**Background**

Owners of medium-sized gardens want the lawn kept short without pushing a mower. We need a battery-driven robotic lawn mower that works unattended inside a buried boundary wire, returns to its station to charge, and can be picked up by anyone in the household. We plan 20,000 a year.

**Goals**

- Keep a lawn of 700 m² cut, working by day.
- Cut a swath at least 220 mm wide.
- Cutting height set by hand, without tools, from 30 mm or lower to 90 mm or higher, in steps of 10 mm at most.
- Drive on wet grass slopes of 17°, up, down and across.
- Run 90 minutes on a charge at a mean draw of 36 W, from an 18 V battery. Recharge within 90 minutes.
- Stop when it touches an obstacle from any side, when it is lifted, and when a stop button is pressed.
- Survive driving into a wall at full power.

**Constraints**

- At most 650 mm long, 420 mm wide and 300 mm high.
- At most 11 kg, carried in one hand.
- The charging station exists. It gives 3 A at 21 V through two sprung fingers, 34 mm between centres. They slide in under the mower's tail and press upward at 115 mm above the lawn.
- The boundary wire carries a 10 kHz signal.
- The electronics' housing meets IP45. Outer parts live in sun, rain and wet clippings for years.
- Safety to IEC 60335-2-107.
- Factory cost at most €220.

# The design

I start with the loads. I plan for 9.5 kg, which is 93 N. On a 17° slope the weight pulls back with 27 N, and I allow a rolling drag in long grass of a fifth of the force that presses on the slope, 18 N. Two driven wheels of 95 mm radius then need 45 × 0.095 / 2 = 2.1 N m each. A 36 mm brushless gearmotor, 100:1, gives 3 N m rated and 5 N m at peak. Its 35 rpm makes 0.35 m/s. At peak torque the pair pushes with 2 × 5 / 0.095 = 105 N, which the nose must take on top of the blow itself: 9.5 kg at 0.35 m/s carry 0.58 J. The handle must lift 95 N.

**Where the blades go**

One disc is the obvious cutter. Under the axle it has no room: the gearmotors lie there with their undersides at 77 mm, and the blades must rise to 90 mm. So the cutter goes ahead of the axle. There, two small rotors side by side sweep only 129 mm fore and aft. A single 220 mm disc starting at the same line would push the nose out by 91 mm, from 583 to 674 mm, over the limit. I take two rotors, 132 mm between centres.

Casters in front and drive wheels behind would climb with more weight on the driven wheels. But the casters would roll the grass flat just before the blades reach it. I put the drive wheels behind the rotors and the casters at the tail, swivelling 258 mm behind the axle.

Each rotor sits on its own 25 W motor: 0.08 N m at 3,000 rpm. One motor with a belt would save a motor but put a belt among the clippings, with a tensioner and guards to pay for. Two moulded PA6-GF30 arms per rotor droop by 22°, which puts the blades below the rest of the rotor. Each blade is 0.8 mm hardened stainless steel and swings on a shoulder screw, so it folds back when it hits something. About 2.5 g at 54 mm radius and 314 rad/s pulls with 13 N, which keeps it out straight.

**Raising the cutters, not the mower**

Raising the chassis on its wheels would mean lifting most of the weight and would move the bumper's edge with every setting. I raise only the cutters. Both motors stand on one die-cast aluminium carriage that also carries off their heat. It slides on two 8 mm stainless rods and hangs on the nut of a central screw. An ordinary M10 thread would take 51 turns for the travel. A screw with a lead of 8.47 mm takes nine, and one click per turn gives ten heights. The stroke needs about 50 N. At about 450 N of thrust per newton metre that is 0.11 N m on the knob, and the detent adds about 21 × tan 30° × 0.017 = 0.2 N m at each click. On a 46 mm knob that makes 7 N at each side, easy for fingers.

The motors are only 32 mm tall, so at the top setting they still fit under the lid, and the mower stays at 260 mm. A rubber bellows joins each motor to the chassis, and its leads rise inside. A zinc foot plate closes the guide from below, 3 mm clear of the blade tips.

**Keeping the tail down**

Cutters in front pull the centre of mass forward. With the pack far back between the casters I estimate it 63 mm behind the axle and 128 mm high at the top setting, to be confirmed by weighing. Standing nose-down, the mower tips at atan(63/128) = 26°. A plastic battery cover would be about 0.5 kg lighter at 246 mm behind the axle. The centre would move some 10 mm forward, and the limit would fall to about 22°. Backing up through long grass is worse, because the drag shifts the wheels' support rearward by 0.2 × 95 = 19 mm: the nose then dips at atan(44/128) = 19° with zinc, but at about 15° with plastic. So the cover is die-cast zinc: cover and ballast in one piece, cheaper than a moulding plus a weight. Its ribs leave about 3 mm to the casters as they swing past.

**A sealed box and a shell that feels**

A pressure strip on the nose would sense only what lies ahead. Instead the whole shell floats on four rubber columns, 10 mm every way. A magnet under it moves off a Hall sensor when anything pushes. Each column stands on a sprung plunger with its own magnet, so a lift at any corner shows too. A pillar through the grip well's floor and a pin under the nose end the float. A washer on each carries the chassis when the shell is lifted, so the rubber carries neither load. At full lift the springs pull with 4 × 0.52 N/mm × 18 mm = 37 N and the shell weighs about 14 N. That leaves room for the boots' pull below the 93 N at which the mower leaves the ground.

The stop button is a rocker on the chassis lid, in an opening of the shell, so the shell's movement cannot work it. Each of these sensors reads safe only with its magnet at rest, so a lost magnet stops the mower.

Tub and lid are PBT-GF30, which hardly swells in the wet; a PA6 rim would move under its seal. The seal is a 5 mm sponge strip squeezed to 3.5 mm by twelve screws. Cover, frame and hatch are ASA for the sun. The bumper is PP, because it has to give and recover. Loop and handle liner are PA6-GF30. With the hand at 153 mm and the next screws at 40 mm, the two handle screws at 104 mm share 95 × 113 / 64 = 168 N.

At 20,000 a year moulds and dies pay for themselves, so most shaped pieces are moulded, die-cast or stamped. This asks for draft, even walls and rounded inside corners. Only the seats of bearings, seals, bushes and blade inserts, the tapped holes and the blades' edges are machined afterwards.

**Wheels, current and leads**

Each gearmotor comes as a cartridge with a zinc flange, two 698 bearings and a lip seal. The wheel's middle stands 13 mm outside the outer bearing, and the bearings are 12 mm apart. With the whole 93 N on one wheel the outer bearing carries 93 × 25 / 12 = 194 N. A sideways skid at a grip of 0.6 adds 56 × 95 / 12 = 443 N. Together that is about 640 N, against a static rating near 900 N. The casters turn in plain bushes, which are cheap and enough for a slow swivel.

Ten 18650 cells give 18 V and 3.6 Ah, or 65 Wh; 36 W for 90 minutes takes 54 Wh. Two nickel-plated bronze strips under the tail meet the station's fingers. The main bought parts are the motors, bearings, screw and nut, pack, keypad, vent, magnets and seals. The cutter leads are tied into forks in the tub and have a loop for the travel. All leads stay inside the sealed box and have a hand's length of slack, so lid, cartridges and pack come out before their plugs are drawn.

Assembly starts with the tub: bellows, cutter unit from below, drive cartridges from the sides, boards, contacts, battery and casters. The complete lid follows, then knob, wheels and rotors. The shell is then pressed onto its posts and secured by two screwed washers, and the hatch is pinned in last. Blades, wheels and battery can be changed without opening the lid.

**Check against the brief**

The model that follows lacks the toe comb and its counterweight, the wheel bows, stops sized for a blow and stainless rotor screws and washers, and can't be released without them.

- Lawn of 700 m²: to be tested. One charge sweeps about 460 m² before overlap, and several runs fit in a day.
- Swath: met, 2 × 122 = 244 mm cut against 220, and 254 mm over both rotors. A strip of about 10 mm between them stays uncut until a later pass crosses it. If tests show stripes, one rotor must move forward and inward so that the two paths overlap.
- Height: range and steps met, 25 to 101 mm in steps of 8.5 mm against 30 to 90 in steps of 10, by hand. At the top two settings the blades stand above the bumper's lower edge at 86 mm, which bends the grass before they reach it. That comes of raising only the cutters and stays open: the cut there is to be tested, and if it is ragged, the bumper's edge must be raised or slotted.
- Slope: torque met, 2.1 of 3 N m. Climbing forward needs a grip of about 0.6, the price of front drive, so wet grass is to be tested. It will hardly give that, so the controller climbs steep slopes tail first. The weight then acts 63 × cos 17° − 128 × sin 17° = 23 mm behind the axle, the casters at 233 mm carry 93 × 23 / 233 = 9 N of the 89 N, and a grip of (27 + 0.2 × 9) / 80 = 0.36 is enough. Driving forward needs nearly as much at 10°, (16 + 0.2 × 28) / 64 = 0.34, so the controller changes over there. Casters and wheels flatten the grass ahead of the rotors on the way up, so the rotors stand still there and cut on the way down. Backing uphill in long grass leaves only about 2° and little reserve for acceleration, so the controller ramps the speed. A hard stop downhill is to be tested. The stop button shorts the motors without that ramp, and the casters lift above 23 / 128 = 0.18 g, so how far the tail then rises has to be worked out first. Across the slope the casters hold nothing sideways, and the wheels need a grip of at least 27 / 69 = 0.39. If they slip on wet grass, the tyres need deeper lugs.
- Run time: met on paper, 65 against 54 Wh with a new, full pack; the mean draw is to be tested, and so is what ageing and the charging diode's drop take of the spare 11 Wh.
- Recharge: to be tested. 3.6 Ah at 3 A is 72 minutes, plus the taper at the end.
- Obstacle: missed at the wheels. The hub caps stand about 15 mm outside the shell, so a post that touches only a wheel's face is not felt. The frame needs a removable bow across each wheel that still clears the hub cap after 10 mm of float. Elsewhere to be tested; I expect 15 to 30 N on the nose, and up to 50 N in a glancing push on a front corner. Backing up 17°, a push of 93 × 23 / 131 = 16 N on the tail's lower edge, 131 mm up, already lifts the casters, and in long grass less does, so the controller stops the wheels too when the tilt sensor on the main board finds the nose dipping by 20°. That is 3° past the slope and 6° short of tipping at a standstill, and braking on the way up presses the casters down. On the steepest slope a bump of 233 × tan 3° = 12 mm trips it as well, so the angle is to be tested. On the way down a sudden stop would lift the casters further, so there the controller slows the wheels on their ramp.
- Lift and stop button: to be tested.
- Wall at full power: missed. The stops are designed only for the steady 105 N, and are to be tested once they are sized for a blow. The peak when the float runs out has to be worked out, and pillar, pin, bumper and the frame's tail sized for it, since the mower also backs up slopes.
- Size: length and height met, about 583 × 366 × 260 mm against 650 × 420 × 300. Bows 4 mm thick that stay 2 mm clear of the hub caps after the float make it 366 + 2 × 16 = 398 mm wide. How far a push bends them is still to be worked out; 11 mm on each side are left for that.
- Mass: met at 9.5 kg, to be confirmed on the scales; 1.5 kg is left for comb, counterweight and bows. Carrying in one hand is to be tested, as a jerk and these parts add to the 168 N on the handle screws.
- Station and wire: the strips are 34 mm apart at 115 mm, and two 10 kHz pickups sit in the nose and one in the tail. Met in layout; docking, and reception beside the cutter motors, are to be tested. Backing up a slope, the tail would be almost half a metre past the wire before the nose senses it; the third pickup, glued under the lid, sits 53 mm from the tail's end. How much the zinc cover near it weakens the signal is to be tested.
- IP45 and IEC 60335-2-107: missed at the toes, elsewhere to be tested. At the lower eight settings a toe can reach the blades under the bumper's 86 mm edge before the shell feels it. A comb under that edge must let grass through and stop a foot; its gaps and reach are to be worked out and tested, and it may catch on rough ground or push the shell off its sensor in tall grass. Each 100 g of it, some 200 mm ahead of the axle, moves the centre of mass 100 × 263 / 9,600 = 2.7 mm forward and takes about 1° of the 2° left for backing uphill, so a counterweight in the tail must balance it.
- Sun and wet: missed at the rotor screws, elsewhere to be tested. The guide rods run bare and rely on their bushes to wipe them. The rotor screws and their washers are blackened steel, which rusts in wet clippings, and must become stainless.
- Cost: not costed; the sum against €220 has to be drawn up before release. The cover as ballast, direct-driven rotors, plain bushes and moulded pieces serve it.

design.py (build123d, millimetres) builds the pieces and their assembly, and ends with product, the parts list, where each made piece names the folder of its shop programs. Its other words: bodies: what moves as one, the first standing still; joins: how the copies of a body hold; joints: a tree, each at 0 in the pose drawn; after: joints that move first; holds_by: the pair that keeps a setting, or hand, or load; stops: copies that meet at the end of a range; loops: pins that close a linkage; couples: gears, screws, belts and cables; followers: pushed along until they touch; rolls: how it runs on the floor; springs: their two ends; cables: drawn only; order: each copy with the way it comes from, and how far; show: about six seconds of the product at work; along: threaded on before the wire is fixed; flexes: a piece that bends as the hinge; in_place: wound, tied or threaded where it sits; yearly: how many are made in a year; spec: the ratings, loads, sizes and flows of such a product; drives: what moves each axis; unit: two parts of one bought reducer or screw. Part 1 of 4:

FILE: design.py
"""Robotic lawn mower with two drive wheels, two cutting rotors and a floating shell. The front is -y; the drive axle lies at y = 0."""
import math
from functools import cache

from build123d import *


CUT, KEEP = Mode.SUBTRACT, Mode.INTERSECT
SIDES = (-1, 1)
# Thread-forming screws 3.9 and 2.9: pilot hole, clearance hole, boss
PILOT, CLEAR, BOSS = 3.2, 4.3, 8.6
SMALL_PILOT, SMALL_CLEAR, SMALL_BOSS = 2.4, 3.3, 6.6
MAGNET_D, MAGNET_H, MAGNET_SEAT = 6, 3, 6.12
LEAD_IN = 0.4
SHUT_OFF = 4  # the lean of faces on which the halves of a mould meet
WALL_R, ROOT_R = 1.5, 0.8  # inside corners of mouldings: between walls, and at the roots of ribs and bosses
SPRING_PIN_WALL, SPRING_PIN_CHAMFER, SPRING_PIN_SLOT = 0.6, 0.6, 0.36  # ISO 8752, 3 mm
FLANGED_BUSH_BORE = 8  # shaft diameter
FLANGED_BUSH_OD = 10  # housing bore
FLANGED_BUSH_L = 7.5  # length in all, flange included
FLANGED_BUSH_FLANGE = 15  # flange diameter
FLANGED_BUSH_T = 1  # flange thickness
FLANGED_BUSH_CH = 0.8  # length of the lead-in outside

# ---- Shell
WALL, COVER_LIP, FRAME_BELOW, FRAME_DRAFT = 3.5, 5, 8, 2
# The deck is the cover's outer surface. A row every 40 mm: height of the spine, fall to the side, rise of the fender.
DECK_FROM, DECK_STEP, DECK_HALF = -280, 40, 137
DECK = [(50, 40, 0), (118, 40, 0), (170, 40, 0), (201, 40, 5), (219, 40, 14), (230, 41, 23), (237, 42, 28), (241, 44, 33), (241, 46, 31),
        (238, 47, 4), (233, 46, 0), (227, 42, 0), (220, 37, 0), (213, 31, 0), (205, 26, 0), (195, 24, 0), (180, 24, 0), (160, 24, 0)]
# Stations from nose to tail: the cover's edge x, y; the frame's shoulder x, y, z; its crease x, y, z; its hem z; its opening x, y.
SHELL = [
    (0, -199, 0, -206, 158, 0, -218, 151, 90, 0, -160),
    (26, -198, 27, -205, 158, 28, -216, 152, 90, 24, -165),
    (52, -193, 54, -200, 159, 56, -211, 153, 90, 47, -173),
    (76, -183, 79, -190, 160, 82, -202, 151, 90, 68, -171),
    (95, -170, 100, -177, 163, 104, -189, 145, 90, 85, -160),
    (111, -153, 119, -159, 168, 125, -168, 146, 90, 99, -144),
    (122, -131, 133, -135, 177, 146, -139, 147, 90, 106, -123),
    (129, -106, 140, -107, 189, 162, -111, 150, 90, 104, -99),
    (133, -78, 145, -78, 201, 166, -83, 178, 90, 90, -72),
    (136, -45, 148, -45, 211, 165, -47, 196, 88, 69, -44),
    (138, -5, 150, -5, 218, 164, -5, 204, 84, 64, -15),
    (135, 35, 148, 35, 214, 164, 38, 198, 78, 64, 12),
    (130, 70, 143, 72, 199, 163, 76, 180, 72, 62, 34),
    (123, 105, 139, 107, 188, 160, 110, 156, 68, 57, 48),
    (116, 143, 136, 147, 187, 151, 149, 160, 70, 50, 57),
    (106, 190, 128, 195, 188, 138, 199, 167, 86, 42, 62),
    (94, 243, 117, 251, 186.5, 124, 256, 170, 103, 34, 64),
    (76, 288, 95, 301, 184, 102, 307, 169.5, 108, 26, 65),
    (52, 315, 65, 334, 182, 70, 342, 169.5, 111, 17, 65),
    (27, 329, 32, 349, 181.5, 35, 358, 169.5, 126, 9, 65),
    (0, 333, 0, 354, 181, 0, 363, 169.5, 131, 0, 65),
]
# The same stations on the cover: its opening x, y; its crease x, y, and how far this stands out.
COVER = [
    (0, -103, 0, -174, 2), (9, -102.5, 22, -173, 2), (18, -101, 43, -168, 2), (26, -99, 61, -159, 1.5), (32, -96, 75, -147, 0.5),
    (37, -91, 86, -131, 0), (40, -84, 93, -112, 0), (42, -74, 97, -90, 0), (43, -60, 99, -66, 0), (44, -38, 100, -38, 0),
    (44, -5, 101, -5, 0), (43.5, 30, 101, 33, 0), (43, 60, 100, 66, 1), (43, 90, 96, 99, 2), (40, 118, 90, 133, 2),
    (36, 141, 82, 170, 2), (31, 158, 71, 206, 2), (24, 169, 56, 230, 1.5), (16, 175, 38, 243, 1), (8, 178, 19, 249, 0), (0, 179, 0, 250, 0),
]
COVER_SCREWS = [(s * x, y) for x, y in ((26, -181), (117, -104), (108, 50), (84, 190), (54, 268)) for s in SIDES]
COVER_BOSS_DROP = 17
# The loop from nose to tail: x, y and rise off the cover of its outer edge, its ridge and its inner edge.
LOOP = [
    (0, -150, 0, 0, -129, 0, 0, -125, 0), (21, -147, 0, 17, -127, 0, 15, -123, 0), (41, -136, 0, 33, -119, 0, 29, -116, 0),
    (56, -119, 0, 45, -107, 0, 40, -104, 0), (63, -96, 0, 52, -88, 0, 46, -86, 0), (66, -62, 0, 56, -58, 0, 49, -57, 0),
    (67, -20, 0, 57, -19, 0, 50, -19, 0), (66, 25, 1, 56, 25, 1, 49, 24, 1), (62.5, 66, 4.5, 53, 65, 3.5, 46, 64, 3.5),
    (58.5, 100, 11.5, 49, 98, 10.5, 42, 96, 9.5), (52, 125, 18, 43.5, 121, 16, 36.5, 116, 14), (40, 146, 22.5, 33.5, 138, 21, 27.5, 131, 17),
    (21.5, 160, 25, 17.5, 149, 24, 13.5, 140, 18), (0, 164, 26, 0, 153, 24, 0, 143, 18),
]
LOOP_SEAT, LOOP_RIDGE, LOOP_EDGE, LOOP_WALL, LINER_T, LINER_FROM = 0.5, 8, 3.4, 2.7, 3.6, 76
LOOP_SCREWS = [(s * x, y) for x, y in ((27, -130), (57, -40), (56, 40)) for s in SIDES]
HANDLE_SCREWS = [(s * 49, 104) for s in SIDES]
LOOP_BOSS_DROP, HANDLE_BOSS_DROP, HANDLE_PILOT_RISE, SLEEVE_RISE, LINER_CLIMB = 7, 13, 15, 10, 12
# The hatch from nose to tail: its edge x, y; the foot of its raised panel x, y; the panel's edge x, y.
HATCH = [
    (0, -123.5, 0, -106, 0, -98), (15, -121.5, 15, -105, 13, -97), (28, -115, 29, -101, 25, -94), (39, -103, 38, -93, 33, -87),
    (45, -85, 42, -78, 36, -75), (48, -57, 44, -54, 38, -53), (49, -19, 45, -19, 38, -19), (47.5, 20, 44, 20, 37, 19),
    (42.5, 54, 39.5, 52, 34, 50), (39, 75, 36, 72, 32, 68), (33, 87, 30.5, 83, 27.5, 78), (18, 91, 17, 88, 15, 83), (0, 92, 0, 89, 0, 84),
]
HATCH_TOP, HATCH_WALL, HATCH_PANEL = 3, 2.4, 2
HINGE_Y, HINGE_Z, HINGE_PIN, HINGE_R, HATCH_OPEN, HATCH_REST_Z = 84, 227.5, 3, 4, 95, 220.7
HATCH_EAR_X, HATCH_EAR_T, HATCH_EAR_R, FRAME_EAR_X, FRAME_EAR_T = 21, 3.5, 5, 25, 4.5
HATCH_RIB_END, HATCH_RIB_Z, HATCH_RIB_ANGLE, HATCH_RIB_T = -40, 230.5, 2.5, (2.6, 1.4)
CATCH_Y, CATCH_Z, CATCH_SUNK = -113, 208, 3
TAB_W, TAB_ROOT, TAB_END, TAB_ANGLE, TAB_RIB_X = 30, 89, 112, 20, 11  # the thumb tab that opens the hatch
GRIP_WELL = [(39.5, 72, 6), (35, 150, 20), (20, 177, 14)]
GRIP_FLOOR, WELL_WALL = 190, 3.3
# The raised panel ahead of each wheel arch: its edge seen from the side, y and z
FENDER, FENDER_PROUD = [(-85, 149), (-108, 147), (-116, 143), (-121, 136), (-127, 125), (-135, 113), (-141, 104)], 0.8
# The bumper's level sections: z, then x, y from the middle to the side.
NOSE = [
    (44, [(0, -181), (40, -179), (78, -172), (108, -161), (132, -147), (151, -126), (163, -100), (167, -70)]),
    (84, [(0, -199), (42, -196), (80, -186), (111, -171), (135, -150), (154, -127), (166, -100), (170, -70)]),
    (120, [(0, -213), (43, -209), (82, -198), (113, -180), (137, -153), (156, -126), (167, -100), (171, -70)]),
    (154, [(0, -219), (43, -215), (82, -202), (113, -182), (137, -154), (156, -126), (167, -100), (171, -70)]),
]
# Seen from the front, x and z: the seam between frame and bumper, and the bumper's lower edge, which drops to a fang at each corner.
SEAM = [(0, 145), (42, 145), (72, 146), (88, 141), (105, 129), (124, 117), (145, 111), (166, 103), (185, 96)]
CHIN = [(0, 87), (43, 87), (79, 88), (103, 88), (124, 83), (137, 72), (147, 54)]
SEAM_GAP, BUMPER_WALL, BUMPER_END = 0.6, 3, -109
CHIN_LIP_HALF, CHIN_LIP_H, CHIN_LIP_PROUD = 124, 3.5, 1.2
# Corners of the grip slot, x and z
SLOT_OUTER, SLOT_INNER, SLOT_SCOOP = [(72, 138), (100, 112), (76, 96)], [(69, 134), (90, 114), (73, 102)], [(65, 131), (55, 122)]
SLOT_BEVEL, SLOT_DEPTH, SCOOP_DEPTH, SLOT_RIB_W, SLOT_RIB_SUNK = 4, 8, 17, 3, 1.2
BUMPER_SCREWS = [(s * x, y, z) for x, y, z in ((48, -182, 108), (151.5, -115, 97)) for s in SIDES]
LUG_T, LUG_W, LUG_DRAFT, GUSSET_ANGLE, PROP_Z, PROP_L = 2.6, 12, 0.55, 11, (123, 130), 10.5
SIDE_LUG_W, LUG_WEB, LUG_WEB_Z = 9, 12, 107
ARCH_LONG, ARCH_HIGH, ARCH_INSIDE = 108, 102, 139
BUMP_Y, BUMP_MAGNET_Z = 160, 173.5

# ---- Chassis
TUB_WALL, TUB_DRAFT = 4, 1.5
TUB = [(114, -146, 49), (114, 150, 25), (52, 200, 25), (52, 338, 30)]  # x, y and radius of each corner
PART_Z, RIM_Z, LID_Z, STRIP_W, SEAL_T, GROOVE_R = 160, 162.5, 166, 5, 5, 0.5
LID_TOP = LID_Z + TUB_WALL
SHELF_Z, FLOOR_Z, TAIL_Z, BULKHEAD_Y, CROSS_RIB_Y, STEP_Y = 156, 64, 116, -31, 23.5, 158
LID_SCREWS = [(s * x, y, s * nx, ny) for x, y, nx, ny in ((58, -155, 0, -1), (123, -70, 1, 0), (123, 48, 1, 0), (123, 125, 1, 0), (89, 182, 0.6, 0.8), (61, 302, 1, 0)) for s in SIDES]
WELL = [(22, -74.5, 7), (29, -48, 10), (29, -32, 5)]
HOOD, HOOD_Z = [(98, -130, 32), (98, -24, 10)], 188
SNOUT, SNOUT_Z = [(28, -143, 8), (28, -112, 8)], 182
CONSOLE, CONSOLE_Z = [(39, -86, 22), (39, 60, 10)], 212
KEYPAD_Y, KEYPAD_W, KEYPAD_L, KEYPAD_TAIL_Y = 16, 60, 72, -13
VENT_AT, VENT_D = (0, 92), 12
BAY_Y, BATTERY_W, BATTERY_L, BATTERY_H, BAY_TOP = 246, 68, 93, 42, 144.5  # two layers of five 18650 cells, far back to keep the casters down
BATTERY_PLUG_Y, BATTERY_PLUG_H, PAD_W, PAD_L, PAD_T, PAD_GAP = BAY_Y - 34, 6, 60, 76, 3, 2.1
BAY_SCREWS = [(s * 28, BAY_Y + e * 57) for e in SIDES for s in SIDES]
BAY_COVER_W, BAY_COVER_L, BAY_COVER_T, TRAY_WALL, GASKET_T, GASKET_GAP, GASKET_HOLE = 90, 128, 3.5, 3.5, 3, 2, 7.4
TRAY_FLOOR, TRAY_RIBS, TRAY_RIB_PITCH, TRAY_RIB_T, TRAY_RIB_H, TRAY_RIB_L, TRAY_DRAFT = 5, 6, 8.5, 4.5, 9.5, 90, 1.5
BAY_COVER_Z = TAIL_Z - GASKET_GAP
TRAY_DEPTH = BAY_COVER_Z - (BAY_TOP - BATTERY_H - PAD_GAP)
CONTACT_X, CONTACT_Y, CONTACT_W, CONTACT_T, CONTACT_PEG = 17, 318, 14, 0.8, 9
CONTACT_FRONT, CONTACT_FLAT, CONTACT_BEND, CONTACT_R, CONTACT_LIP, CONTACT_HOLE, CONTACT_SLEEVE = 6, 21, 60, 2, 8, 3.2, 5
BOARD_T, BOARD_R, BOARD_HOLE = 1.6, 2, 3.2
MAIN_Y, MAIN_Z, MAIN_W, MAIN_L, MAIN_HOLES = 88, 84, 180, 120, [(s * 84, e * 54) for e in SIDES for s in SIDES]
PANEL_Y, PANEL_Z, PANEL_W, PANEL_L, PANEL_HOLES = 20, 197, 60, 60, [(s * 25.5, e * 25.5) for e in SIDES for s in SIDES]
WIRE_Y, WIRE_Z, WIRE_W, WIRE_L, WIRE_HOLES = -112, 163, 44, 52, [(0, -20), (0, 10)]
HALL_W, HALL_L, HALL_Z = 47, 18, 164
TAIL_BOARD_Y = 312  # senses the boundary wire when the mower backs up
CUTTER_LEAD_D, FORK_X, FORK_Y, FORK_PEG = 4.5, 48, -41, 3

# ---- Shell posts
POSTS = [(-82, -5), (82, -5), (-66, 122), (66, 122)]
POST_WELL_D, POST_WELL_DEPTH, POST_SCREW_X, CAP_T, CAP_NECK, CAP_PILOT_L = 24, 26, 19, 3.5, 6.5, 16
PLUNGER_D, PLUNGER_FOOT, PLUNGER_FLAT, PLUNGER_TOP, SPIGOT_D, SPIGOT_L = 12, 3, 11, 6.5, 4.5, 5
NECK_TOP, BALL_D, BALL_HEIGHT, COLLAR_D, COLLAR_T = 26, 10, 40, 12, 2
BOOT_SEAT_R, BOOT_LIP_R, BOOT_BEAD_H, BOOT_BEAD_R, BOOT_EYE_R, BOOT_EYE_T = 9.5, 11, 2, 13, 3.5, 1.4
BOOT_SMALL, BOOT_LARGE, BOOT_FLANKS, BOOT_WALL, BOOT_CUFF = 9, 13.5, 9, 2.1, 1.9
LIFT, FLOAT, BUMP_ANGLE, PLUNGER_STROKE = 10, 10, 25, 12
POST_SPRING_L = POST_WELL_DEPTH - PLUNGER_FOOT
GROMMET_Z, GROMMET_SEAT, GROMMET_D, GROMMET_MOUTH, GLUE_LINE = 205.5, 3, 17, 7.6, 0.05
LIFT_BOARD_Z = LID_TOP - POST_WELL_DEPTH - 8.5
GROMMET_BALL = LID_TOP + BALL_HEIGHT - GROMMET_Z
HALL_HOLES = [(s * POST_SCREW_X, 0) for s in SIDES]

# ---- The shell's end stops: a pillar on the lid stands in the grip well's floor, and a pin under the frame's nose in the tub's yoke.
# They take a blow once the float is used up, and the washer on each carries the chassis once the lift is.
PILLAR_Y, NOSE_PIN_Y, PILLAR_D, PILLAR_PILOT, PILLAR_PILOT_L, KEEPER_D, KEEPER_T = 122, -171, 12, 4, 18.5, 40, 2
YOKE_W, YOKE_END, YOKE_GUSSET_Y, YOKE_Z = 56, -183, -163, 140
NOSE_LIFT = 16  # lifted by its nose, the shell tilts on the rear posts, and the front posts rise by two fifths of this
PILLAR_HOLE, PILLAR_TOP, NOSE_PIN_Z = PILLAR_D + 2 * FLOAT + 0.4, GRIP_FLOOR + LIFT, YOKE_Z - NOSE_LIFT

# ---- Stop button: a rocker on the lid, whose cap stands in an opening of the shell between two guards
STOP_Y, STOP_W, STOP_L, STOP_PROUD, STOP_WALL, STOP_SPRING_L = 275, 54, 26, 3, 2.4, 20
STOP_AXIS, STOP_SWING, STOP_MAGNET_Y, STOP_MAGNET_SUNK = (230, 182), 8, 198, 3
STOP_ARM_W, STOP_ARM_SIDE, STOP_ARM_TOP, STOP_EAR_X = 20, 3.5, 186.5, 10.5
STOP_HEM = STOP_AXIS[1] + (LID_TOP - STOP_AXIS[1] + (STOP_Y + STOP_L / 2 - STOP_AXIS[0]) * math.sin(math.radians(STOP_SWING))) / math.cos(math.radians(STOP_SWING))
GUARD_X, GUARD_T, GUARD_L, GUARD_Z, OPENING_Y, OPENING_L, COLLAR_DROP = 29.5, 2.6, 20, 200, 277, 52, 18

# ---- Drive wheels
AXLE_Z, WHEEL_R, WHEEL_X, WHEEL_W = 95, 95, 143, 24
RIM_R, TREAD_R, LUGS, WEB_T, SPOKES, WHEEL_POSE, TYRE_STRETCH = 78, 91, 30, 4, 4, 22, 1.8
TRIM = [(0, 7), (17, 7), (40, 11.5), (60, 4.5), (75, 2.5)]  # radius and height of the trim's spokes
CROWN_W, SHOULDER_R = 8, 84  # the tread's crown
RIM_EDGE, RIM_FLANGE_R, RIM_FLANGE_T, RIM_KEYS, TYRE_FLARE, WHEEL_RIB_Z = 0.5, 81, 2.5, (-36, 0, 36), 1, 9
TRIM_WALL, COLLAR_R, COLLAR_H, HUB_CAP_H = 2, 15, 12, 16
BARB, BARB_Z, BARB_ROOM = 0.7, 7, 0.25  # the catches of the hub cap
SOCKET_X, SOCKET_D, SOCKET_DEPTH, SOCKET_PITCH, FLANGE_W, FLANGE_T = 125, 42, 14.5, 45, 58, 4
GEAR_D, GEAR_L, MOTOR_L, GEAR_PCD, SHAFT_D = 36, 42, 55, 31, 8
BEARING_D, BEARING_W, BEARINGS_AT, SEAL_D, SEAL_W, NOSE_L = 19, 6, (2, 14), 16, 3, 25  # 698 bearings, lip seal 8 x 16 x 3
BEARING_GAP = BEARINGS_AT[1] - BEARINGS_AT[0] - BEARING_W
SEAL_FLOOR, ANVIL_BORE, SEAT_STOCK = 21.6, 13.5, 0.3  # the seal goes in last, from outside, so that a tube can back the inner rings while the shaft is pressed in
HUB_X, HUB_D, HUB_FLANGE_D, HUB_FLANGE_T, HUB_BORE_L, HUB_PIN_AT, HUB_PIN_D, STUD_D, STUD_L = 151, 16, 38, 3.5, 9.5, 4.5, 3, 8, 18
STUD_PITCH, HUB_BORE, CHAMFER = 1.25, 8.02, 0.5
HUB_L = WHEEL_X + WHEEL_W - WEB_T - HUB_X
DOG_R, DOG_D = 13.5, 5
DIMPLE_R, DIMPLE_D, DIMPLE_DEPTH = 11, 3.5, 0.8  # in the wheel's face, for the stub of the trim's gate

# ---- Casters
CASTER_X, CASTER_Y, CASTER_R, CASTER_W, TRAIL = 73, 258, 45, 36, 25
STEM_D, STEM_TOP, STEM_KNEE, STEM_SIDE, STEM_BEND, STEM_END, CASTER_SOCKET_Z = 8, 167, 99, 30, 10, 23, 113
CASTER_BEARING_D, CASTER_BEARING_W, CASTER_HUB_W, CASTER_SPACER_L = 22, 7, 34, 4  # 608 bearings

# ---- Cutters
ROTOR_X, ROTOR_Y, ROTOR_POSE = 66, -97, {-1: -20, 1: 5}
DROOP, PIVOT_R, PIVOT_Z, ARM_END, ARM_TIP_Z, ROTOR_TOP, ROTOR_FOOT, ROTOR_HUB_D = 22, 44.5, 33, 60.5, 35.5, 57.5, 41, 28
ROTOR_HOLLOW_R = 1.1
CUTTER_HUB_D, CUTTER_HUB_BORE, CUTTER_HUB_T, CUTTER_PEG_R, CUTTER_PEG_D, CUTTER_PIN_Z = 13, 8.02, 3, 10.3, 3.5, 55.5
BLADE_T, BLADE_HALF, BLADE_HEAD, BLADE_EYE, BLADE_HOLE, BLADE_BEVEL = 0.8, 12, (6, 17), 6, 5.8, 25
WING_HALF, WING_FROM, WING_R, WING_H, BLADE_SWING = 5, 17.6, 1.2, 5, 146
SHOULDER_D, SHOULDER_L, BLADE_SCREW_HEAD, BLADE_SCREW_L, BLADE_THREAD, BLADE_SOCKET = 5.5, 1.2, (8, 2.6), 5, (4, 0.7), (3, 2)
INSERT_HOLE, INSERT_DEPTH, INSERT_L, INSERT_MOUTH = 5.6, 6, 4.7, 0.9  # short heat-set insert M4
DECK_Z, DECK_T, CUTTER_D, CUTTER_L, CUTTER_PCD, CUTTER_COLLAR_R = 63, 3.5, 50, 32, 36, 28.5
DECK_TOP = DECK_Z + DECK_T
SWEEP_R = 67.4  # the blades' reach, with 3 mm to spare
BELLOWS_R, BELLOWS_BORE, BELLOWS_TOP, BELLOWS_WALL, BELLOWS_GRIP, CUFF_H, CUFF_WALL = 41, 39, 165, 1.1, 0.5, 5, 1.3
BELLOWS_PINCH = 0.4  # each lip of the ring presses on the shelf
FOLD_SMALL, FOLD_LARGE, BELLOWS_FLANKS = 29.5, 34.5, 9
SIDE_STOP_X = BUMPER_SCREWS[-1][0] - SIDE_LUG_W / 2 - FLOAT - 1  # the carriage's ends meet the frame's side lugs and keep a pushed corner off the blades
CARRIAGE = [(82, -131, 34), (SIDE_STOP_X, -118, 6), (SIDE_STOP_X, -88, 6), (116, -78, 6), (112, -52, 12), (40, -52, 6), (30, -64, 4)]
DRAINS, DRAIN_D = [(0, -100), *((s * x, y) for x, y in ((24, -116), (104, -96)) for s in SIDES)], 12
# Height screw 3/8 inch with a lead of 1/3 inch: ten heights from 1 to 4 inches, one at each turn
LEAD, TURNS = 25.4 / 3, 9
TRAVEL, OVERRUN, END_PLAY = LEAD * TURNS, 1, 0.5  # the stops lie past the first and the last click
SCREW_Y, SCREW_D, JOURNAL_D, ROD_X, ROD_Y, ROD_D, ROD_SEAT, ROD_HOLE, ROD_L = -54, 9.5, 6, 19, -41, 8, 7, 8.15, 132.7
SLEEVE_Z, SLEEVE_L, SLEEVE_D, PLATFORM_Z, NUT_D, NUT_SCREW_X = 72, 41, 14.4, 105, 15, 11.5
SLEEVE_FOOT, SLEEVE_TOP = SLEEVE_Z + FLANGED_BUSH_T, SLEEVE_Z + SLEEVE_L - FLANGED_BUSH_T
ROD_STOP_Z, ROOF_Z = SLEEVE_Z - OVERRUN, SLEEVE_Z + SLEEVE_L + TRAVEL + OVERRUN
FOOT_SCREWS, FOOT_TAIL, FOOT_RIB, FOOT_PEGS, FOOT_PEG_D = [(s * 14, -10) for s in SIDES], 22, 8, (-13, 16), 4
NUT_L, GAITER_D, GAITER_BORE, GAITER_CUFF, GAITER_FOLDS = 14, 22, 14, 4, 11
GLAND_Z, GLAND_BORE, GLAND_SPIGOT = 205, 12.4, 9.2  # O-ring 9 x 2, squeezed radially by a fifth
KNOB_R, KNOB_H, KNOB_Z, KNOB_FLAT, KNOB_BORE_L = 23, 12, CONSOLE_Z + 0.5, 5, 7
DETENT_R, DETENT_BALL, DETENT_Z, DETENT_FLOOR = 17, 6, 210.5, 198
DETENT_SPRING_L = 10.3


# ---------------------------------------------------------------- Features

def slope(degrees):
    return math.tan(math.radians(degrees))


def polar(r, degrees):
    return r * math.cos(math.radians(degrees)), r * math.sin(math.radians(degrees))


def both(half):
    """A half outline from front to rear, and its mirror image back again."""
    return [*half, *((-x, *rest) for x, *rest in half[::-1])]


def rect(width, length, r, x=0, y=0):
    return [(x + a * width / 2, y + b * length / 2, r) for a, b in ((1, -1), (1, 1), (-1, 1), (-1, -1))]


def bar(a, b, width, r=None):
    """The outline of a rib or lug from a to b, with round ends."""
    u = (Vector(*b) - Vector(*a)).normalized() * (width / 2)
    n = Vector(-u.Y, u.X)
    return [(p.X, p.Y, r or 0.45 * width) for p in (Vector(*a) - u - n, Vector(*b) + u - n, Vector(*b) + u + n, Vector(*a) - u + n)]


def outline(corners, grow=0, z=0):
    """A wire through corners x, y, radius, listed anticlockwise, moved outward by grow."""
    spots, arcs = [Vector(x, y, z) for x, y, _ in corners], []
    for i, p in enumerate(spots):
        u, v = (p - spots[i - 1]).normalized(), (spots[(i + 1) % len(spots)] - p).normalized()
        a, b, r = Vector(u.Y, -u.X), Vector(v.Y, -v.X), math.copysign(corners[i][2], u.cross(v).Z)
        centre = p - (a + b) * (r / (1 + a.dot(b)))
        arcs.append([centre + n * (r + grow) for n in (a, (a + b).normalized(), b)])
    return Wire([e for i, arc in enumerate(arcs) for e in (Edge.make_three_point_arc(*arc), Edge.make_line(arc[2], arcs[(i + 1) % len(arcs)][0]))])


def block(corners, z0, z1, grow=0, draft=1):
    """An outline at z0, drawn to z1; it narrows on the way by the draft."""
    return Solid.make_loft([outline(corners, grow, z0), outline(corners, grow - abs(z1 - z0) * slope(draft), z1)], ruled=True)


def rib(a, b, tip, root, thick=2):
    """A rib that is so thick at its tip."""
    return block(bar(a, b, thick), tip, root, draft=-0.6)


def peg(x, y, d, tip, root, draft=1):
    """A round boss or core pin along z; d is its size at the tip."""
    plane, r = Plane((x, y, tip), x_dir=(1, 0, 0), z_dir=(0, 0, root - tip)), d / 2
    return Solid.make_cone(r, r + abs(root - tip) * slope(draft), abs(root - tip), plane) if draft else Solid.make_cylinder(r, abs(root - tip), plane)


def hole(x, y, d, z0, z1):
    return peg(x, y, d, z0, z1, 0)


def turned(*profile):
    """A profile of radius, z revolved about z."""
    return Solid.revolve(Face(Wire.make_polygon([(r, 0, z) for r, z in profile])), 360, Axis.Z)


def sharp_edges(shape, way=-1):
    """A solid's sharp edges: the hollow ones (-1) or those that stand out (1)."""
    sides = {}
    for face in shape.faces():
        for edge in face.edges():
            sides.setdefault(edge, []).append((face.normal_at(edge @ 0.5), edge % 0.5))
    return ShapeList(edge for edge, s in sides.items() if len(s) == 2 and way * s[0][0].cross(s[1][0]).dot(s[0][1]) > 0.4)


def inside_corners(shape, among=None, but=()):
    """Those among some edges, or all; but not those that lie level at the heights given."""
    return sharp_edges(shape).filter_by(lambda e: (among is None or e in among) and not any(all(abs((e @ t).Z - z) < 0.01 for t in (0, 0.5, 1)) for z in but))


def round_end(shape, end, radius):
    """Rounds the edges of a block's lowest (0) or highest (-1) face."""
    return shape.fillet(radius, shape.faces().sort_by(Axis.Z)[end].edges())


def axle(side, x):
    """A place on the drive axle, with z pointing outward."""
    return Location(Plane((side * x, 0, AXLE_Z), x_dir=(0, side, 0), z_dir=(side, 0, 0)))


# ---------------------------------------------------------------- Sculpted surfaces

def deck(x, y):
    """Height of the cover's outer surface."""
    row, t = divmod((y - DECK_FROM) / DECK_STEP, 1)
    weights = ((1 - t) ** 3, 3 * t ** 3 - 6 * t * t + 4, -3 * t ** 3 + 3 * t * t + 3 * t + 1, t ** 3)
    spine, fall, fender = (sum(w * r[k] for w, r in zip(weights, DECK[int(row) - 1:])) / 6 for k in range(3))
    return spine - fall * (x / DECK_HALF) ** 2 + fender * (x / DECK_HALF) ** 4


def deck_normal(x, y):
    return Vector(deck(x - 0.5, y) - deck(x + 0.5, y), deck(x, y - 0.5) - deck(x, y + 0.5), 1).normalized()


def on_deck(x, y, above=0):
    """The point over x, y that lies so far above the deck, measured square to it."""
    return Vector(x, y, deck(x, y) + above / deck_normal(x, y).Z)


def seat(x, y, drop):
    """Height of a screw's seat under the deck."""
    return round(deck(x, y) - drop)


def up_to_deck(shape, x, y, above):
    """A boss that ends in the wall over it."""
    return shape.split(Plane(on_deck(x, y, above), z_dir=deck_normal(x, y)), Keep.BOTTOM)


def deck_patch(half, y0, y1, above):
    """The room under a patch of the deck."""
    face = Face.make_surface_from_array_of_points([[on_deck(half * i / 3, y0 + (y1 - y0) * j / 12, above) for i in range(-3, 4)] for j in range(13)], tol=0.02)
    return Solid.extrude(face, (0, 0, -80))


def ring(rows, *columns):
    """Columns x, y and z of a half table, mirrored into a closed ring of points from the tail round."""
    half = [Vector(*(r[c] for c in columns)) for r in rows]
    return [Vector(-p.X, p.Y, p.Z) for p in half[:0:-1]] + half[:-1]


def between(a, b, t):
    return [p + (q - p) * t for p, q in zip(a, b)]


def grown(points, by, rise=0):
    """A ring moved outward in plan, by one distance or by one for each point."""
    ways = [(points[(i + 1) % len(points)] - points[i - 1]).cross(Vector(0, 0, 1)).normalized() for i in range(len(points))]
    return [p + w * (by[i] if isinstance(by, list) else by) + Vector(0, 0, rise) for i, (p, w) in enumerate(zip(points, ways))]


def draped(points, above=0):
    """A ring laid on the deck; each point's z adds to its height."""
    return [on_deck(p.X, p.Y, above) + Vector(0, 0, p.Z) for p in points]


def level(points, z):
    return [Vector(p.X, p.Y, z) for p in points]


def hoop(points):
    tangent = (points[1] - points[-1]) * (2 / 3) - (points[2] - points[-2]) / 12
    return Wire([Edge.make_spline([*points, points[0]], tangents=[tangent, tangent], parameters=list(range(len(points) + 1)), scale=False)])


def chained(rings):
    return [[a, b] for a, b in zip(rings, rings[1:])]


def blended(rings, reach):
    """The strips of chained rings, with each crease rounded so far to either side."""
    strips, start = [], rings[0]
    for before, crease, after in zip(rings, rings[1:], rings[2:]):
        a, b = ([p + (q - p).normalized() * reach for p, q in zip(crease, other)] for other in (before, after))
        strips += [[start, a], [a, between(crease, between(a, b, 0.5), 0.5), b]]
        start = b
    return [*strips, [start, rings[-1]]]


def skinned(*strips, capped=False):
    """A solid closed by strips, each lofted smoothly through its rings; strips meet at a crease. A capped solid ends in two flat rings."""
    faces = [f for strip in strips for f in Shell.make_loft([hoop(r) for r in strip], ruled=len(strip) == 2).faces()]
    if capped:
        faces += [Face(hoop(strips[0][0])), Face(hoop(strips[-1][-1]))]
    return Solid(Shell(faces))


def beneath(rings, depth):
    """The rings of a wall's other face, each moved square to the strips on both sides of it. The rings run outward and down."""
    out = []
    for j, points in enumerate(rings):
        moved = []
        for i, p in enumerate(points):
            along = points[(i + 1) % len(points)] - points[i - 1]
            normals = [(rings[k + 1][i] - rings[k][i]).cross(along).normalized() for k in (j - 1, j) if 0 <= k < len(rings) - 1]
            moved.append(p - (normals[0] + normals[-1]) * (depth / (1 + normals[0].dot(normals[-1]))))
        out.append(moved)
    return out


# ---------------------------------------------------------------- Shell

def cover_strips(above):
    """The cover's surface, so far above the deck: one strip inside its crease and one outside."""
    opening, crease, edge = grown(ring(COVER, 0, 1), above / 20), ring(COVER, 2, 3, 4), grown(ring(SHELL, 0, 1), above / 3)
    flat = level(crease, 0)
    return ([draped([Vector(p.X, p.Y, c.Z * (t / 3) ** 3) for p, c in zip(between(opening, flat, t / 3), crease)], above) for t in range(4)],
            [draped(between(crease, edge, t / 4), above) for t in range(5)])


def cover_lip():
    return grown(draped(ring(SHELL, 0, 1)), 1.2, -COVER_LIP)


def cover_cups():
    """Sunk seats for the loop's bosses and for the hatch: x, y, floor, width."""
    return [(x, y, seat(x, y, LOOP_BOSS_DROP), SMALL_BOSS + 0.6) for x, y in LOOP_SCREWS] + [(0, CATCH_Y, CATCH_Z, 11)]


def gate_land(edge):  # a flat pad on the tail's edge through which the shell is filled
    return Solid.make_box(6, 3.4, 3.6, Plane((-3, edge.Y - 3, edge.Z - 0.4)))


def cover_faces():
    """The cover's outer and inner face, each from the foot of its opening to its lip."""
    (inner, outer), (under_inner, under_outer) = cover_strips(0), cover_strips(-WALL)
    return [[under_inner[0], inner[0]], inner, outer, [outer[-1], cover_lip()]], [under_inner, under_outer, [under_outer[-1], cover_lip()]]


def cover_bosses():
    return ([up_to_deck(peg(x, y, BOSS, seat(x, y, COVER_BOSS_DROP), 250), x, y, -0.7) for x, y in COVER_SCREWS]
            + [up_to_deck(peg(x, y, d + 4.4, z - 2.5, 250), x, y, -0.7) for x, y, z, d in cover_cups()] + [peg(0, CATCH_Y, MAGNET_D + 4, CATCH_Z - 2.5 - MAGNET_H, CATCH_Z - 2)]
            + [gate_land(cover_lip()[0])])


def cover_openings():
    """What is sunk into the cover from above."""
    return [peg(x, y, d, z, 250) for x, y, z, d in cover_cups()] + [hole(x, y, SMALL_CLEAR, z - 2.5, z) for x, y, z, _ in cover_cups()[:-1]]


def cover_windows():
    """For the handle's two bosses and the stop button."""
    return [peg(x, y, BOSS + 1.2, 210, 240) for x, y in HANDLE_SCREWS] + [stop_opening(0.5)]


def cover_pilots():
    return ([peg(x, y, PILOT - 0.15, on_deck(x, y, -2.6).Z, seat(x, y, COVER_BOSS_DROP), 0.55) for x, y in COVER_SCREWS]
            + [hole(0, CATCH_Y, MAGNET_SEAT, CATCH_Z - 2.5 - MAGNET_H, CATCH_Z - 2.5)])


def make_cover():
    outside, inside = cover_faces()
    with BuildPart() as p:
        add(skinned(*outside, *inside))
        add(cover_bosses())
        add(cover_openings() + cover_windows() + cover_pilots(), mode=CUT)
    return p.part


def frame_rings(depth=0):
    """The frame's outer face, or the same so deep in its wall: four rings of its deck under the cover, then shoulder, crease and hem."""
    opening, edge = grown(ring(SHELL, 9, 10), -depth / 20), grown(ring(SHELL, 0, 1), -3)
    crease, hem = ring(SHELL, 5, 6, 7), ring(SHELL, 5, 6, 8)
    hem = grown(hem, [(c.Z - h.Z) * slope(FRAME_DRAFT) for c, h in zip(crease, hem)])
    rings = [draped(between(opening, edge, t / 3), -FRAME_BELOW) for t in range(4)] + [ring(SHELL, 2, 3, 4), crease, hem]
    under = beneath(rings, depth)
    return ([draped(between(opening, edge, t / 3), -FRAME_BELOW - depth) for t in range(4)] + under[4:6]
            + [[Vector(p.X, p.Y, h.Z) for p, h in zip(under[6], hem)]])


@cache
def frame_room(depth):
    """All that lies under the frame's wall, from so deep in it."""
    rings = frame_rings(depth)
    return skinned(rings[:4], *chained([*rings[3:], level(rings[-1], 40), level(rings[0], 40), rings[0]]))


def front_view(points, y):
    """A spline through a half table of x, z and its mirror image."""
    return Edge.make_spline([(-x, y, z) for x, z in points[:0:-1]] + [(x, y, z) for x, z in points])


def under_seam(rise):
    """All that lies under the seam and ahead of the axle; it falls a degree to the rear."""
    top = front_view([(x, z + rise) for x, z in SEAM], -200)
    a, b = top @ 0, top @ 1
    face = Face(Wire([top, *Wire.make_polygon([b, (b.X, b.Y, 0), (a.X, a.Y, 0), a], close=False).edges()]))
    return Solid.extrude(face.moved(Location((0, -100, 100 * slope(1)))), (0, 260, -260 * slope(1)))


def arch(side, grow=0):
    """The opening round one drive wheel; it widens downward."""
    long, high = ARCH_LONG + grow, ARCH_HIGH + grow
    top = Edge.make_ellipse(long, high, Plane((side * ARCH_INSIDE, 0, AXLE_Z), x_dir=(0, 1, 0), z_dir=(1, 0, 0)), 3, 177)
    a, b = top @ 0, top @ 1
    face = Face(Wire([top, *Wire.make_polygon([b, (b.X, b.Y - 5, 0), (a.X, a.Y + 5, 0), a], close=False).edges()]))
    return Solid.extrude(face, (side * 120, 0, 0))


def frame_cups():
    """Sunk seats for the cover's and the handle's bosses and for the grommets: x, y, floor, width."""
    return ([(x, y, seat(x, y, COVER_BOSS_DROP), BOSS + 0.8) for x, y in COVER_SCREWS] + [(x, y, seat(x, y, HANDLE_BOSS_DROP), BOSS + 0.8) for x, y in HANDLE_SCREWS]
            + [(x, y, GROMMET_Z + GROMMET_SEAT, GROMMET_D + 7) for x, y in POSTS])


def grip_well(grow):
    """The well under the handle."""
    return block(both(GRIP_WELL), GRIP_FLOOR - grow, 245, grow - 2, -3)


def stop_opening(grow):
    """The shell floats round the stop button's guards, which are its side stops at the tail."""
    return block(rect(2 * (GUARD_X + GUARD_T / 2 + FLOAT + 0.2), OPENING_L, 14, 0, OPENING_Y), LID_TOP, 220, grow, -0.6)


def stop_collar(grow):
    """The opening down to the foot of its collar, or the same grown by a wall."""
    return stop_opening(grow).split(Plane(on_deck(0, OPENING_Y, -COLLAR_DROP), z_dir=deck_normal(0, OPENING_Y)), Keep.TOP)


def hinge_ear(x, z, thick, r, axis=(HINGE_Y, HINGE_Z)):
    """An ear round a hinge pin, from x outward, rooted at height z."""
    y, rise = axis[0], z - axis[1]
    way = math.copysign(1, rise)
    with BuildSketch(Plane.YZ.offset(x)) as s:
        with Locations(axis):
            Circle(r)
            Polygon(*[(-r + 0.1, 0), (r - 0.1, 0), (r + 0.8, rise), (-r - 0.8, rise)][::int(way)], align=None)
    ear = Solid.extrude(s.sketch.face(), (math.copysign(2 * thick, x), 0, 0)).moved(Location((-math.copysign(thick / 2, x), 0, 0)))
    return ear & block(rect(thick - 0.4, 20, 0.5, x + math.copysign(thick / 2, x), y), axis[1] - way * r, z + way, draft=-0.5)


def hinge_hole(side, d, outward=0, x=HATCH_EAR_X, axis=(HINGE_Y, HINGE_Z)):
    return Solid.make_cylinder(d / 2, 14 + outward, Plane((side * (x - 2), *axis), z_dir=(side, 0, 0)))


def bumper_lug(x, y, z):
    """A lug that hangs from the frame's shoulder; a gusset behind it takes the blow. Beside a rotor its end is narrower, and above the seam it runs into the wall."""
    width, web = (LUG_W, 0) if abs(x) < SLOT_OUTER[1][0] else (SIDE_LUG_W, LUG_WEB)
    out, middle = math.copysign(1, x), y + LUG_T / 2
    gusset = block(bar((x, y + 1.8), (x, y + 30), 2), z + 6, 200, draft=-0.8).split(Plane((x, y + LUG_T + 0.8, z + 6), z_dir=(0, 1, -slope(GUSSET_ANGLE))), Keep.BOTTOM)
    lug = block(rect(width + web, LUG_T, 1, x + out * web / 2, middle), z - 6, 200, -6 * slope(LUG_DRAFT), -LUG_DRAFT).fuse(gusset)
    lug = lug.fillet(LUG_T / 4, inside_corners(lug).filter_by(lambda e: e.length > LUG_W))
    if web:
        lug -= block(rect(web + 2, 4 * LUG_T, 1, x + out * (width + web + 2) / 2, middle), LUG_WEB_Z, z - 7, draft=-LUG_DRAFT)
    return lug & frame_room(WALL / 2)


def lug_hole(x, y, z, d, length):
    return Solid.make_cylinder(d / 2, length, Plane((x, y + LUG_T + 1, z), z_dir=(0, -1, 0)))


def frame_faces():
    """The frame's outer and inner face, each from the foot of its opening to its hem. Their rings start at the nose, clear of the wells."""
    front = len(SHELL) - 1
    rings, under = ([points[front:] + points[:front] for points in frame_rings(depth)] for depth in (0, WALL))
    return [[under[0], rings[0]], rings[:4], *chained(rings[3:])], [under[:4], *blended(under[3:], WALL / 2), [under[-1], rings[-1]]]


def frame_cutouts():
    return [*(arch(s) for s in SIDES), under_seam(SEAM_GAP)]


def fenders():
    """The raised panels ahead of the wheel arches."""
    crease, hem = frame_rings()[-2:]
    band = skinned(*chained([grown(points, by) for points, by in ((crease, FENDER_PROUD), (hem, FENDER_PROUD), (hem, -WALL / 2), (crease, -WALL / 2), (crease, FENDER_PROUD))]))
    edge = Edge.make_spline([(-200, y, z) for y, z in FENDER])
    side = Face(Wire([edge, *Wire.make_polygon([edge @ 1, (-200, FENDER[0][0], FENDER[-1][1]), edge @ 0], close=False).edges()]))
    return (band & Solid.extrude(side, (400, 0, 0))).solids()


def nose_pin():
    """With a gusset to the frame's front wall."""
    return peg(0, NOSE_PIN_Y, PILLAR_D, NOSE_PIN_Z, 200, 0.55).fuse(rib((0, NOSE_PIN_Y - 5), (0, -220), 148, 200)) & frame_room(WALL / 2)


def frame_wells():
    """The walls that hang from the frame's deck: the grip well and the stop button's collar."""
    inside = -FRAME_BELOW - WALL / 2
    return [grip_well(WELL_WALL) & deck_patch(48, 60, 192, inside), stop_collar(WELL_WALL) & deck_patch(50, OPENING_Y - 34, OPENING_Y + 34, inside)]


def deck_roots(shape, way=-1):
    """The edges in which those walls meet the deck."""
    def under_deck(point):
        return point.Y > TUB[0][1] and abs(point.X) < DECK_HALF and abs(point.Z - on_deck(point.X, point.Y, -FRAME_BELOW - WALL).Z) < WALL / 2

    return sharp_edges(shape, way).filter_by(lambda e: all(under_deck(e @ (k / 8)) for k in range(9)))


def frame_bosses():
    """What else hangs under the frame's wall."""
    return ([nose_pin()] + [up_to_deck(peg(x, y, d + 5, z - 3, 250), x, y, -FRAME_BELOW - WALL / 2) for x, y, z, d in frame_cups()]
            + [bumper_lug(*at) for at in BUMPER_SCREWS] + [peg(0, BUMP_Y, MAGNET_D + 4, BUMP_MAGNET_Z, GRIP_FLOOR - 1), gate_land(frame_rings()[-1][0])])


def frame_openings():
    """What is sunk into the frame from above."""
    return ([round_end(grip_well(0), 0, WALL_R), stop_collar(0), peg(0, PILLAR_Y, PILLAR_HOLE, GRIP_FLOOR - 4, GRIP_FLOOR), peg(0, NOSE_PIN_Y, 6, NOSE_PIN_Z + PILLAR_PILOT_L + 2.5, 200, 0.6)]
            + [peg(x, y, d, z, 250) for x, y, z, d in frame_cups()] + [hole(x, y, GROMMET_D if (x, y) in POSTS else CLEAR, z - 4, z) for x, y, z, _ in frame_cups()])


def frame_ears(side):
    """A hinge ear, its brace, and the rib on which the open hatch rests."""
    x = side * (FRAME_EAR_X + FRAME_EAR_T / 2)
    return [hinge_ear(side * FRAME_EAR_X, GRIP_FLOOR - 1, FRAME_EAR_T, HINGE_R), rib((x, HINGE_Y), (side * 39, HINGE_Y), HINGE_Z - 9, GRIP_FLOOR - 1),
            rib((x, HINGE_Y + 3), (x, HINGE_Y + 11), HATCH_REST_Z, GRIP_FLOOR - 1, 3.4)]


def frame_pilots():
    """What is sunk into the frame from below: the collision magnet's seat and the nose pin's screw hole."""
    return [hole(0, BUMP_Y, MAGNET_SEAT, BUMP_MAGNET_Z, BUMP_MAGNET_Z + MAGNET_H), peg(0, BUMP_Y, 4.6, GRIP_FLOOR - WELL_WALL, BUMP_MAGNET_Z + 2, 0.6),
            peg(0, NOSE_PIN_Y, PILLAR_PILOT - 0.2, NOSE_PIN_Z + PILLAR_PILOT_L, NOSE_PIN_Z, 0.55)]


def frame_side_holes(longer=0):
    return [lug_hole(*at, CLEAR, LUG_T + 2 + longer) for at in BUMPER_SCREWS] + [hinge_hole(s, HINGE_PIN - 0.02, longer) for s in SIDES]


def make_frame():
    outside, inside = frame_faces()
    with BuildPart() as p:
        add(skinned(*outside, *inside))
        add(fenders())
        add(frame_cutouts(), mode=CUT)
        add(frame_wells())
        fillet(deck_roots(p.part), WALL_R)
        add(frame_bosses())
        add(frame_openings() + frame_pilots(), mode=CUT)
        for s in SIDES:
            add(frame_ears(s))
        add(frame_side_holes(), mode=CUT)
    return p.part


def nose_curve(z, points, inset):
    curve = [Vector(-x, y, z) for x, y in points[:0:-1]] + [Vector(x, y, z) for x, y in points]
    ways = [(curve[min(i + 1, len(curve) - 1)] - curve[max(i - 1, 0)]).cross(Vector(0, 0, 1)).normalized() for i in range(len(curve))]
    return Edge.make_spline([p - w * inset for p, w in zip(curve, ways)], parameters=list(range(len(curve))))


@cache
def nose(inset=0):
    """The bumper's body, or the same so far inside it."""
    curves = [nose_curve(z, points, inset) for z, points in NOSE]
    return Solid.make_loft([Wire([c, Edge.make_line(c @ 1, c @ 0)]) for c in curves])


@cache
def nose_y(x, z):
    front = nose().faces().sort_by(SortBy.AREA)[-1]
    return front.find_intersection_points(Axis((abs(x), -300, z), (0, 1, 0)))[0][0].Y


def slot_wire(corners, grow, y=None, depth=0):
    """The slot's outline: flat at y, or following the bumper so deep inside it."""
    last = len(corners) - 1
    half = [(x + grow * (1.3 if 0 < k < last or k == 0 and last == 1 else 0.5), z + grow * ((k == 0) - (k == last))) for k, (x, z) in enumerate(corners)]
    whole, edges = both(half), []
    for (x0, z0), (x1, z1) in zip(whole, whole[1:] + whole[:1]):
        spots = [(x0 + (x1 - x0) * t / 4, z0 + (z1 - z0) * t / 4) for t in range(5)]
        edges.append(Edge.make_spline([(x, nose_y(x, z) + depth if y is None else y, z) for x, z in spots], parameters=list(range(5))))
    return Wire(edges)


@cache
def slot_pockets(wall):
    """The grip slot with its bevel, and the deeper scoop in it; or the same grown by a wall."""
    mouth = Solid.make_loft([slot_wire(SLOT_OUTER, wall + 1.8, y=-240), slot_wire(SLOT_OUTER, wall + 0.5, depth=wall / 3 - 0.5),
                             slot_wire(SLOT_INNER, wall, depth=SLOT_BEVEL + wall / 2), slot_wire(SLOT_INNER, wall - 2, y=-160)], ruled=True)
    scoop = Solid.make_loft([slot_wire(SLOT_SCOOP, wall + 0.8, y=-225), slot_wire(SLOT_SCOOP, wall - 1.2, y=-160)], ruled=True)
    return [mouth - nose(SLOT_DEPTH + wall), scoop - nose(SCOOP_DEPTH + wall)]


def under_chin(rise=0):
    """All that lies under the bumper's lower edge; it rises a degree to the rear."""
    top = front_view([(x, z + rise) for x, z in CHIN], -160)
    a, b = top @ 0, top @ 1
    face = Face(Wire([top, *Wire.make_polygon([b, (200, b.Y, b.Z), (200, b.Y, 0), (-200, b.Y, 0), (-200, b.Y, b.Z), a], close=False).edges()]))
    return Solid.extrude(face.moved(Location((0, -100, -100 * slope(1)))), (0, 260, 260 * slope(1)))


def chin_lip(proud, high):
    """The bead along the bumper's lower edge."""
    return nose(-proud) & under_chin(high) & Solid.make_box(2 * CHIN_LIP_HALF, 200, 100, Plane((-CHIN_LIP_HALF, -300, 60)))


def slot_ribs():
    """A rib bridges the bevel at each of the slot's points."""
    (x0, z0), (x1, z1) = SLOT_INNER[1], SLOT_OUTER[1]
    y = nose_y(x0, z0) - 2
    return [Plane((0, y, 0), x_dir=(1, 0, 0), z_dir=(0, -1, 0)) * block(bar((s * x0, z0), (s * (x1 + 3), z1), SLOT_RIB_W), 0, -24, draft=-2) & nose(SLOT_RIB_SUNK) for s in SIDES]


def bumper_room(wall):
    room = nose(wall)
    for pocket in slot_pockets(wall):
        room -= pocket
    return room


def up_to_lug(shape, x, y, z):
    """Its face leans like the lug that it bears on."""
    return shape.split(Plane((x, y, z), z_dir=(0, -1, -slope(LUG_DRAFT))), Keep.TOP)


def bumper_boss(x, y, z):
    boss = Plane((x, y, z), x_dir=(1, 0, 0), z_dir=(0, -1, 0)) * peg(0, 0, BOSS, -1, 30) & nose(BUMPER_WALL / 2 + SLOT_DEPTH * (abs(x) < SLOT_OUTER[1][0]))
    return up_to_lug(boss, x, y, z)


def bumper_prop(x, y, z):
    """A rib behind the scoop that hands a blow on the nose straight to the lug."""
    return up_to_lug(Plane((x, y, 0), x_dir=(1, 0, 0), z_dir=(0, -1, 0)) * rib(*((0, h) for h in PROP_Z), -1, PROP_L, 2.4), x, y, z)

def bumper_pilot(x, y, z):
    """Cored down to the bumper's wall."""
    return Plane((x, y, z), x_dir=(1, 0, 0), z_dir=(0, -1, 0)) * peg(0, 0, PILOT - 0.35, 11 if abs(x) < SLOT_OUTER[1][0] else 22, -1, 0.6) & nose(BUMPER_WALL - 0.8)


@cache
def make_bumper():
    with BuildPart() as p:
        add([nose(), chin_lip(CHIN_LIP_PROUD, CHIN_LIP_H)])
        add(under_seam(0), mode=KEEP)
        add(under_chin(), mode=CUT)
        with Locations((0, BUMPER_END, 100)):
            Box(400, 200, 200, align=(Align.CENTER, Align.MIN, Align.CENTER), mode=CUT)
        add(bumper_room(BUMPER_WALL), mode=CUT)
        add([bumper_prop(*at) for at in BUMPER_SCREWS[:2]])
        for pocket in slot_pockets(0):
            add(pocket.cut(*slot_ribs()), mode=CUT)
        add([bumper_boss(*at) for at in BUMPER_SCREWS])
        add([bumper_pilot(*at) for at in BUMPER_SCREWS], mode=CUT)
    return p.part


def loop_rings():
    """The loop's inner edge, ridge and outer edge in plan, with their rise."""
    return ring(LOOP, 6, 7, 8), ring(LOOP, 3, 4, 5), ring(LOOP, 0, 1, 2)


def loop_channel(wall):
    """The hollow under the loop, from its inner to its outer foot."""
    inner, ridge, outer = loop_rings()
    return [draped(grown(inner, wall + 0.2), LOOP_SEAT), draped(grown(inner, wall + 0.5), LOOP_EDGE - wall * 0.7),
            draped(ridge, LOOP_RIDGE - wall * 1.1), draped(grown(outer, -wall - 0.4), LOOP_SEAT)]


def loop_boss(x, y, d, drop):
    return peg(x, y, d, seat(x, y, drop), 260, 0.6) & loop_room()


@cache
def loop_room():
    roof = loop_channel(LOOP_WALL / 2)
    return skinned(*chained([level(roof[0], 190), *roof, level(roof[-1], 190), level(roof[0], 190)]))


def loop_holes(grow=0):
    return ([peg(x, y, SMALL_PILOT - 0.1 + grow, seat(x, y, LOOP_BOSS_DROP) + 11.2 + grow, seat(x, y, LOOP_BOSS_DROP), 0.55) for x, y in LOOP_SCREWS]
            + [peg(x, y, PILOT - 0.4 + grow, deck(x, y) + HANDLE_PILOT_RISE + grow, seat(x, y, HANDLE_BOSS_DROP), 0.55) for x, y in HANDLE_SCREWS])


@cache
def make_loop():
    inner, ridge, outer = loop_rings()
    rings = [draped(inner, LOOP_SEAT), draped(grown(inner, 0.3), LOOP_EDGE), draped(ridge, LOOP_RIDGE)]
    crown = [rings[-1], draped(between(ridge, outer, 0.5), (LOOP_RIDGE + LOOP_EDGE) / 2 + 0.4), draped(grown(outer, -0.04), LOOP_EDGE - 0.6)]
    with BuildPart() as p:
        add(skinned(*chained(rings), crown, *chained([crown[-1], draped(outer, LOOP_SEAT), *loop_channel(LOOP_WALL)[::-1], rings[0]])))
        fillet(inside_corners(p.part).sort_by(Axis.Z)[-1], LOOP_WALL / 2)
        add([loop_boss(x, y, SMALL_BOSS - 0.4, LOOP_BOSS_DROP) for x, y in LOOP_SCREWS] + [loop_boss(x, y, BOSS - 0.8, HANDLE_BOSS_DROP) for x, y in HANDLE_SCREWS])
        add(loop_holes(), mode=CUT)
    return p.part


def liner_rings(depth):
    """The liner's upper face under the loop's two feet, or the same so far below it."""
    (inner, _, outer), channel = loop_rings(), loop_channel(LOOP_WALL)
    return [grown(r, way * depth / 60, -depth) for r, way in ((draped(inner, LOOP_SEAT), 1), (channel[0], 1), (channel[-1], -1), (draped(outer, LOOP_SEAT), -1))]


def liner_sleeve(x, y):
    """From the cover up into the liner, which climbs away from it."""
    top = Plane(on_deck(x, y, SLEEVE_RISE), z_dir=deck_normal(x, y) - Vector(0, slope(LINER_CLIMB), 0))
    return peg(x, y, BOSS + 3.6, 215, 260).split(Plane(on_deck(x, y, 0.7), z_dir=deck_normal(x, y)), Keep.TOP).split(top, Keep.BOTTOM)


@cache
def make_liner():
    """Closes the loop's hollow where the hand carries it, and sleeves the handle's two bosses."""
    top, bottom = liner_rings(0), liner_rings(LINER_T)
    with BuildPart() as p:
        add(skinned(*chained([*top, bottom[-1], bottom[0], top[0]])))
        split(bisect_by=Plane((0, LINER_FROM, 230), z_dir=(0, 1, 0.05)), keep=Keep.TOP)
        add([liner_sleeve(x, y) for x, y in HANDLE_SCREWS])
        add([peg(x, y, BOSS + 0.2, 250, 215) for x, y in HANDLE_SCREWS], mode=CUT)
    return p.part


@cache
def hatch_body(above):
    """The room under the hatch's surface, with its raised panel."""
    foot, panel = ring(HATCH, 2, 3), ring(HATCH, 4, 5)
    low, high = draped(between(foot, panel, -0.3), above - 0.3 * HATCH_PANEL), draped(between(foot, panel, 1.4), above + 1.4 * HATCH_PANEL)
    bevel = skinned(*chained([level(low, 195), low, high, level(high, 255)]), capped=True)
    return deck_patch(60, -135, 125, above).fuse(bevel & deck_patch(54, -125, 100, above + HATCH_PANEL))


def hatch_rib(side):
    """The tapered rib ahead of a hinge ear; it stiffens the hatch when this is pushed against its rests."""
    x, (rear, front) = side * (HATCH_EAR_X + HATCH_EAR_T / 2), (t / 2 for t in HATCH_RIB_T)
    web = block([(x + front, HATCH_RIB_END, 0.5), (x + rear, HINGE_Y - 4.5, 0.5), (x - rear, HINGE_Y - 4.5, 0.5), (x - front, HATCH_RIB_END, 0.5)], HATCH_RIB_Z - 1, 250, draft=-0.6)
    return web.split(Plane((x, HINGE_Y, HATCH_RIB_Z), z_dir=(0, slope(HATCH_RIB_ANGLE), 1)), Keep.TOP)


def tab_plane(depth):
    """The thumb tab's upper face, or a plane so far under it."""
    return Plane(on_deck(0, TAB_ROOT, HATCH_TOP - 0.6), x_dir=(1, 0, 0), z_dir=(0, slope(TAB_ANGLE), 1)).offset(-depth)


def hatch_tab():
    """Slopes down into the grip well, on two ribs. A thumb on it has 22 mm of lever and opens the hatch with 8 N."""
    plate = block(rect(TAB_W, TAB_END - TAB_ROOT, 5, 0, (TAB_ROOT + TAB_END) / 2), 245, 222, draft=0).split(tab_plane(0), Keep.BOTTOM).split(tab_plane(HATCH_WALL), Keep.TOP)
    ribs = [rib((s * TAB_RIB_X, HINGE_Y - 8), (s * TAB_RIB_X, TAB_END - 8), HINGE_Z + 2, 245, 1.8).split(tab_plane(HATCH_WALL / 2), Keep.BOTTOM) for s in SIDES]
    return [plate, *(r & hatch_body(HATCH_TOP - HATCH_WALL / 2) for r in ribs)]
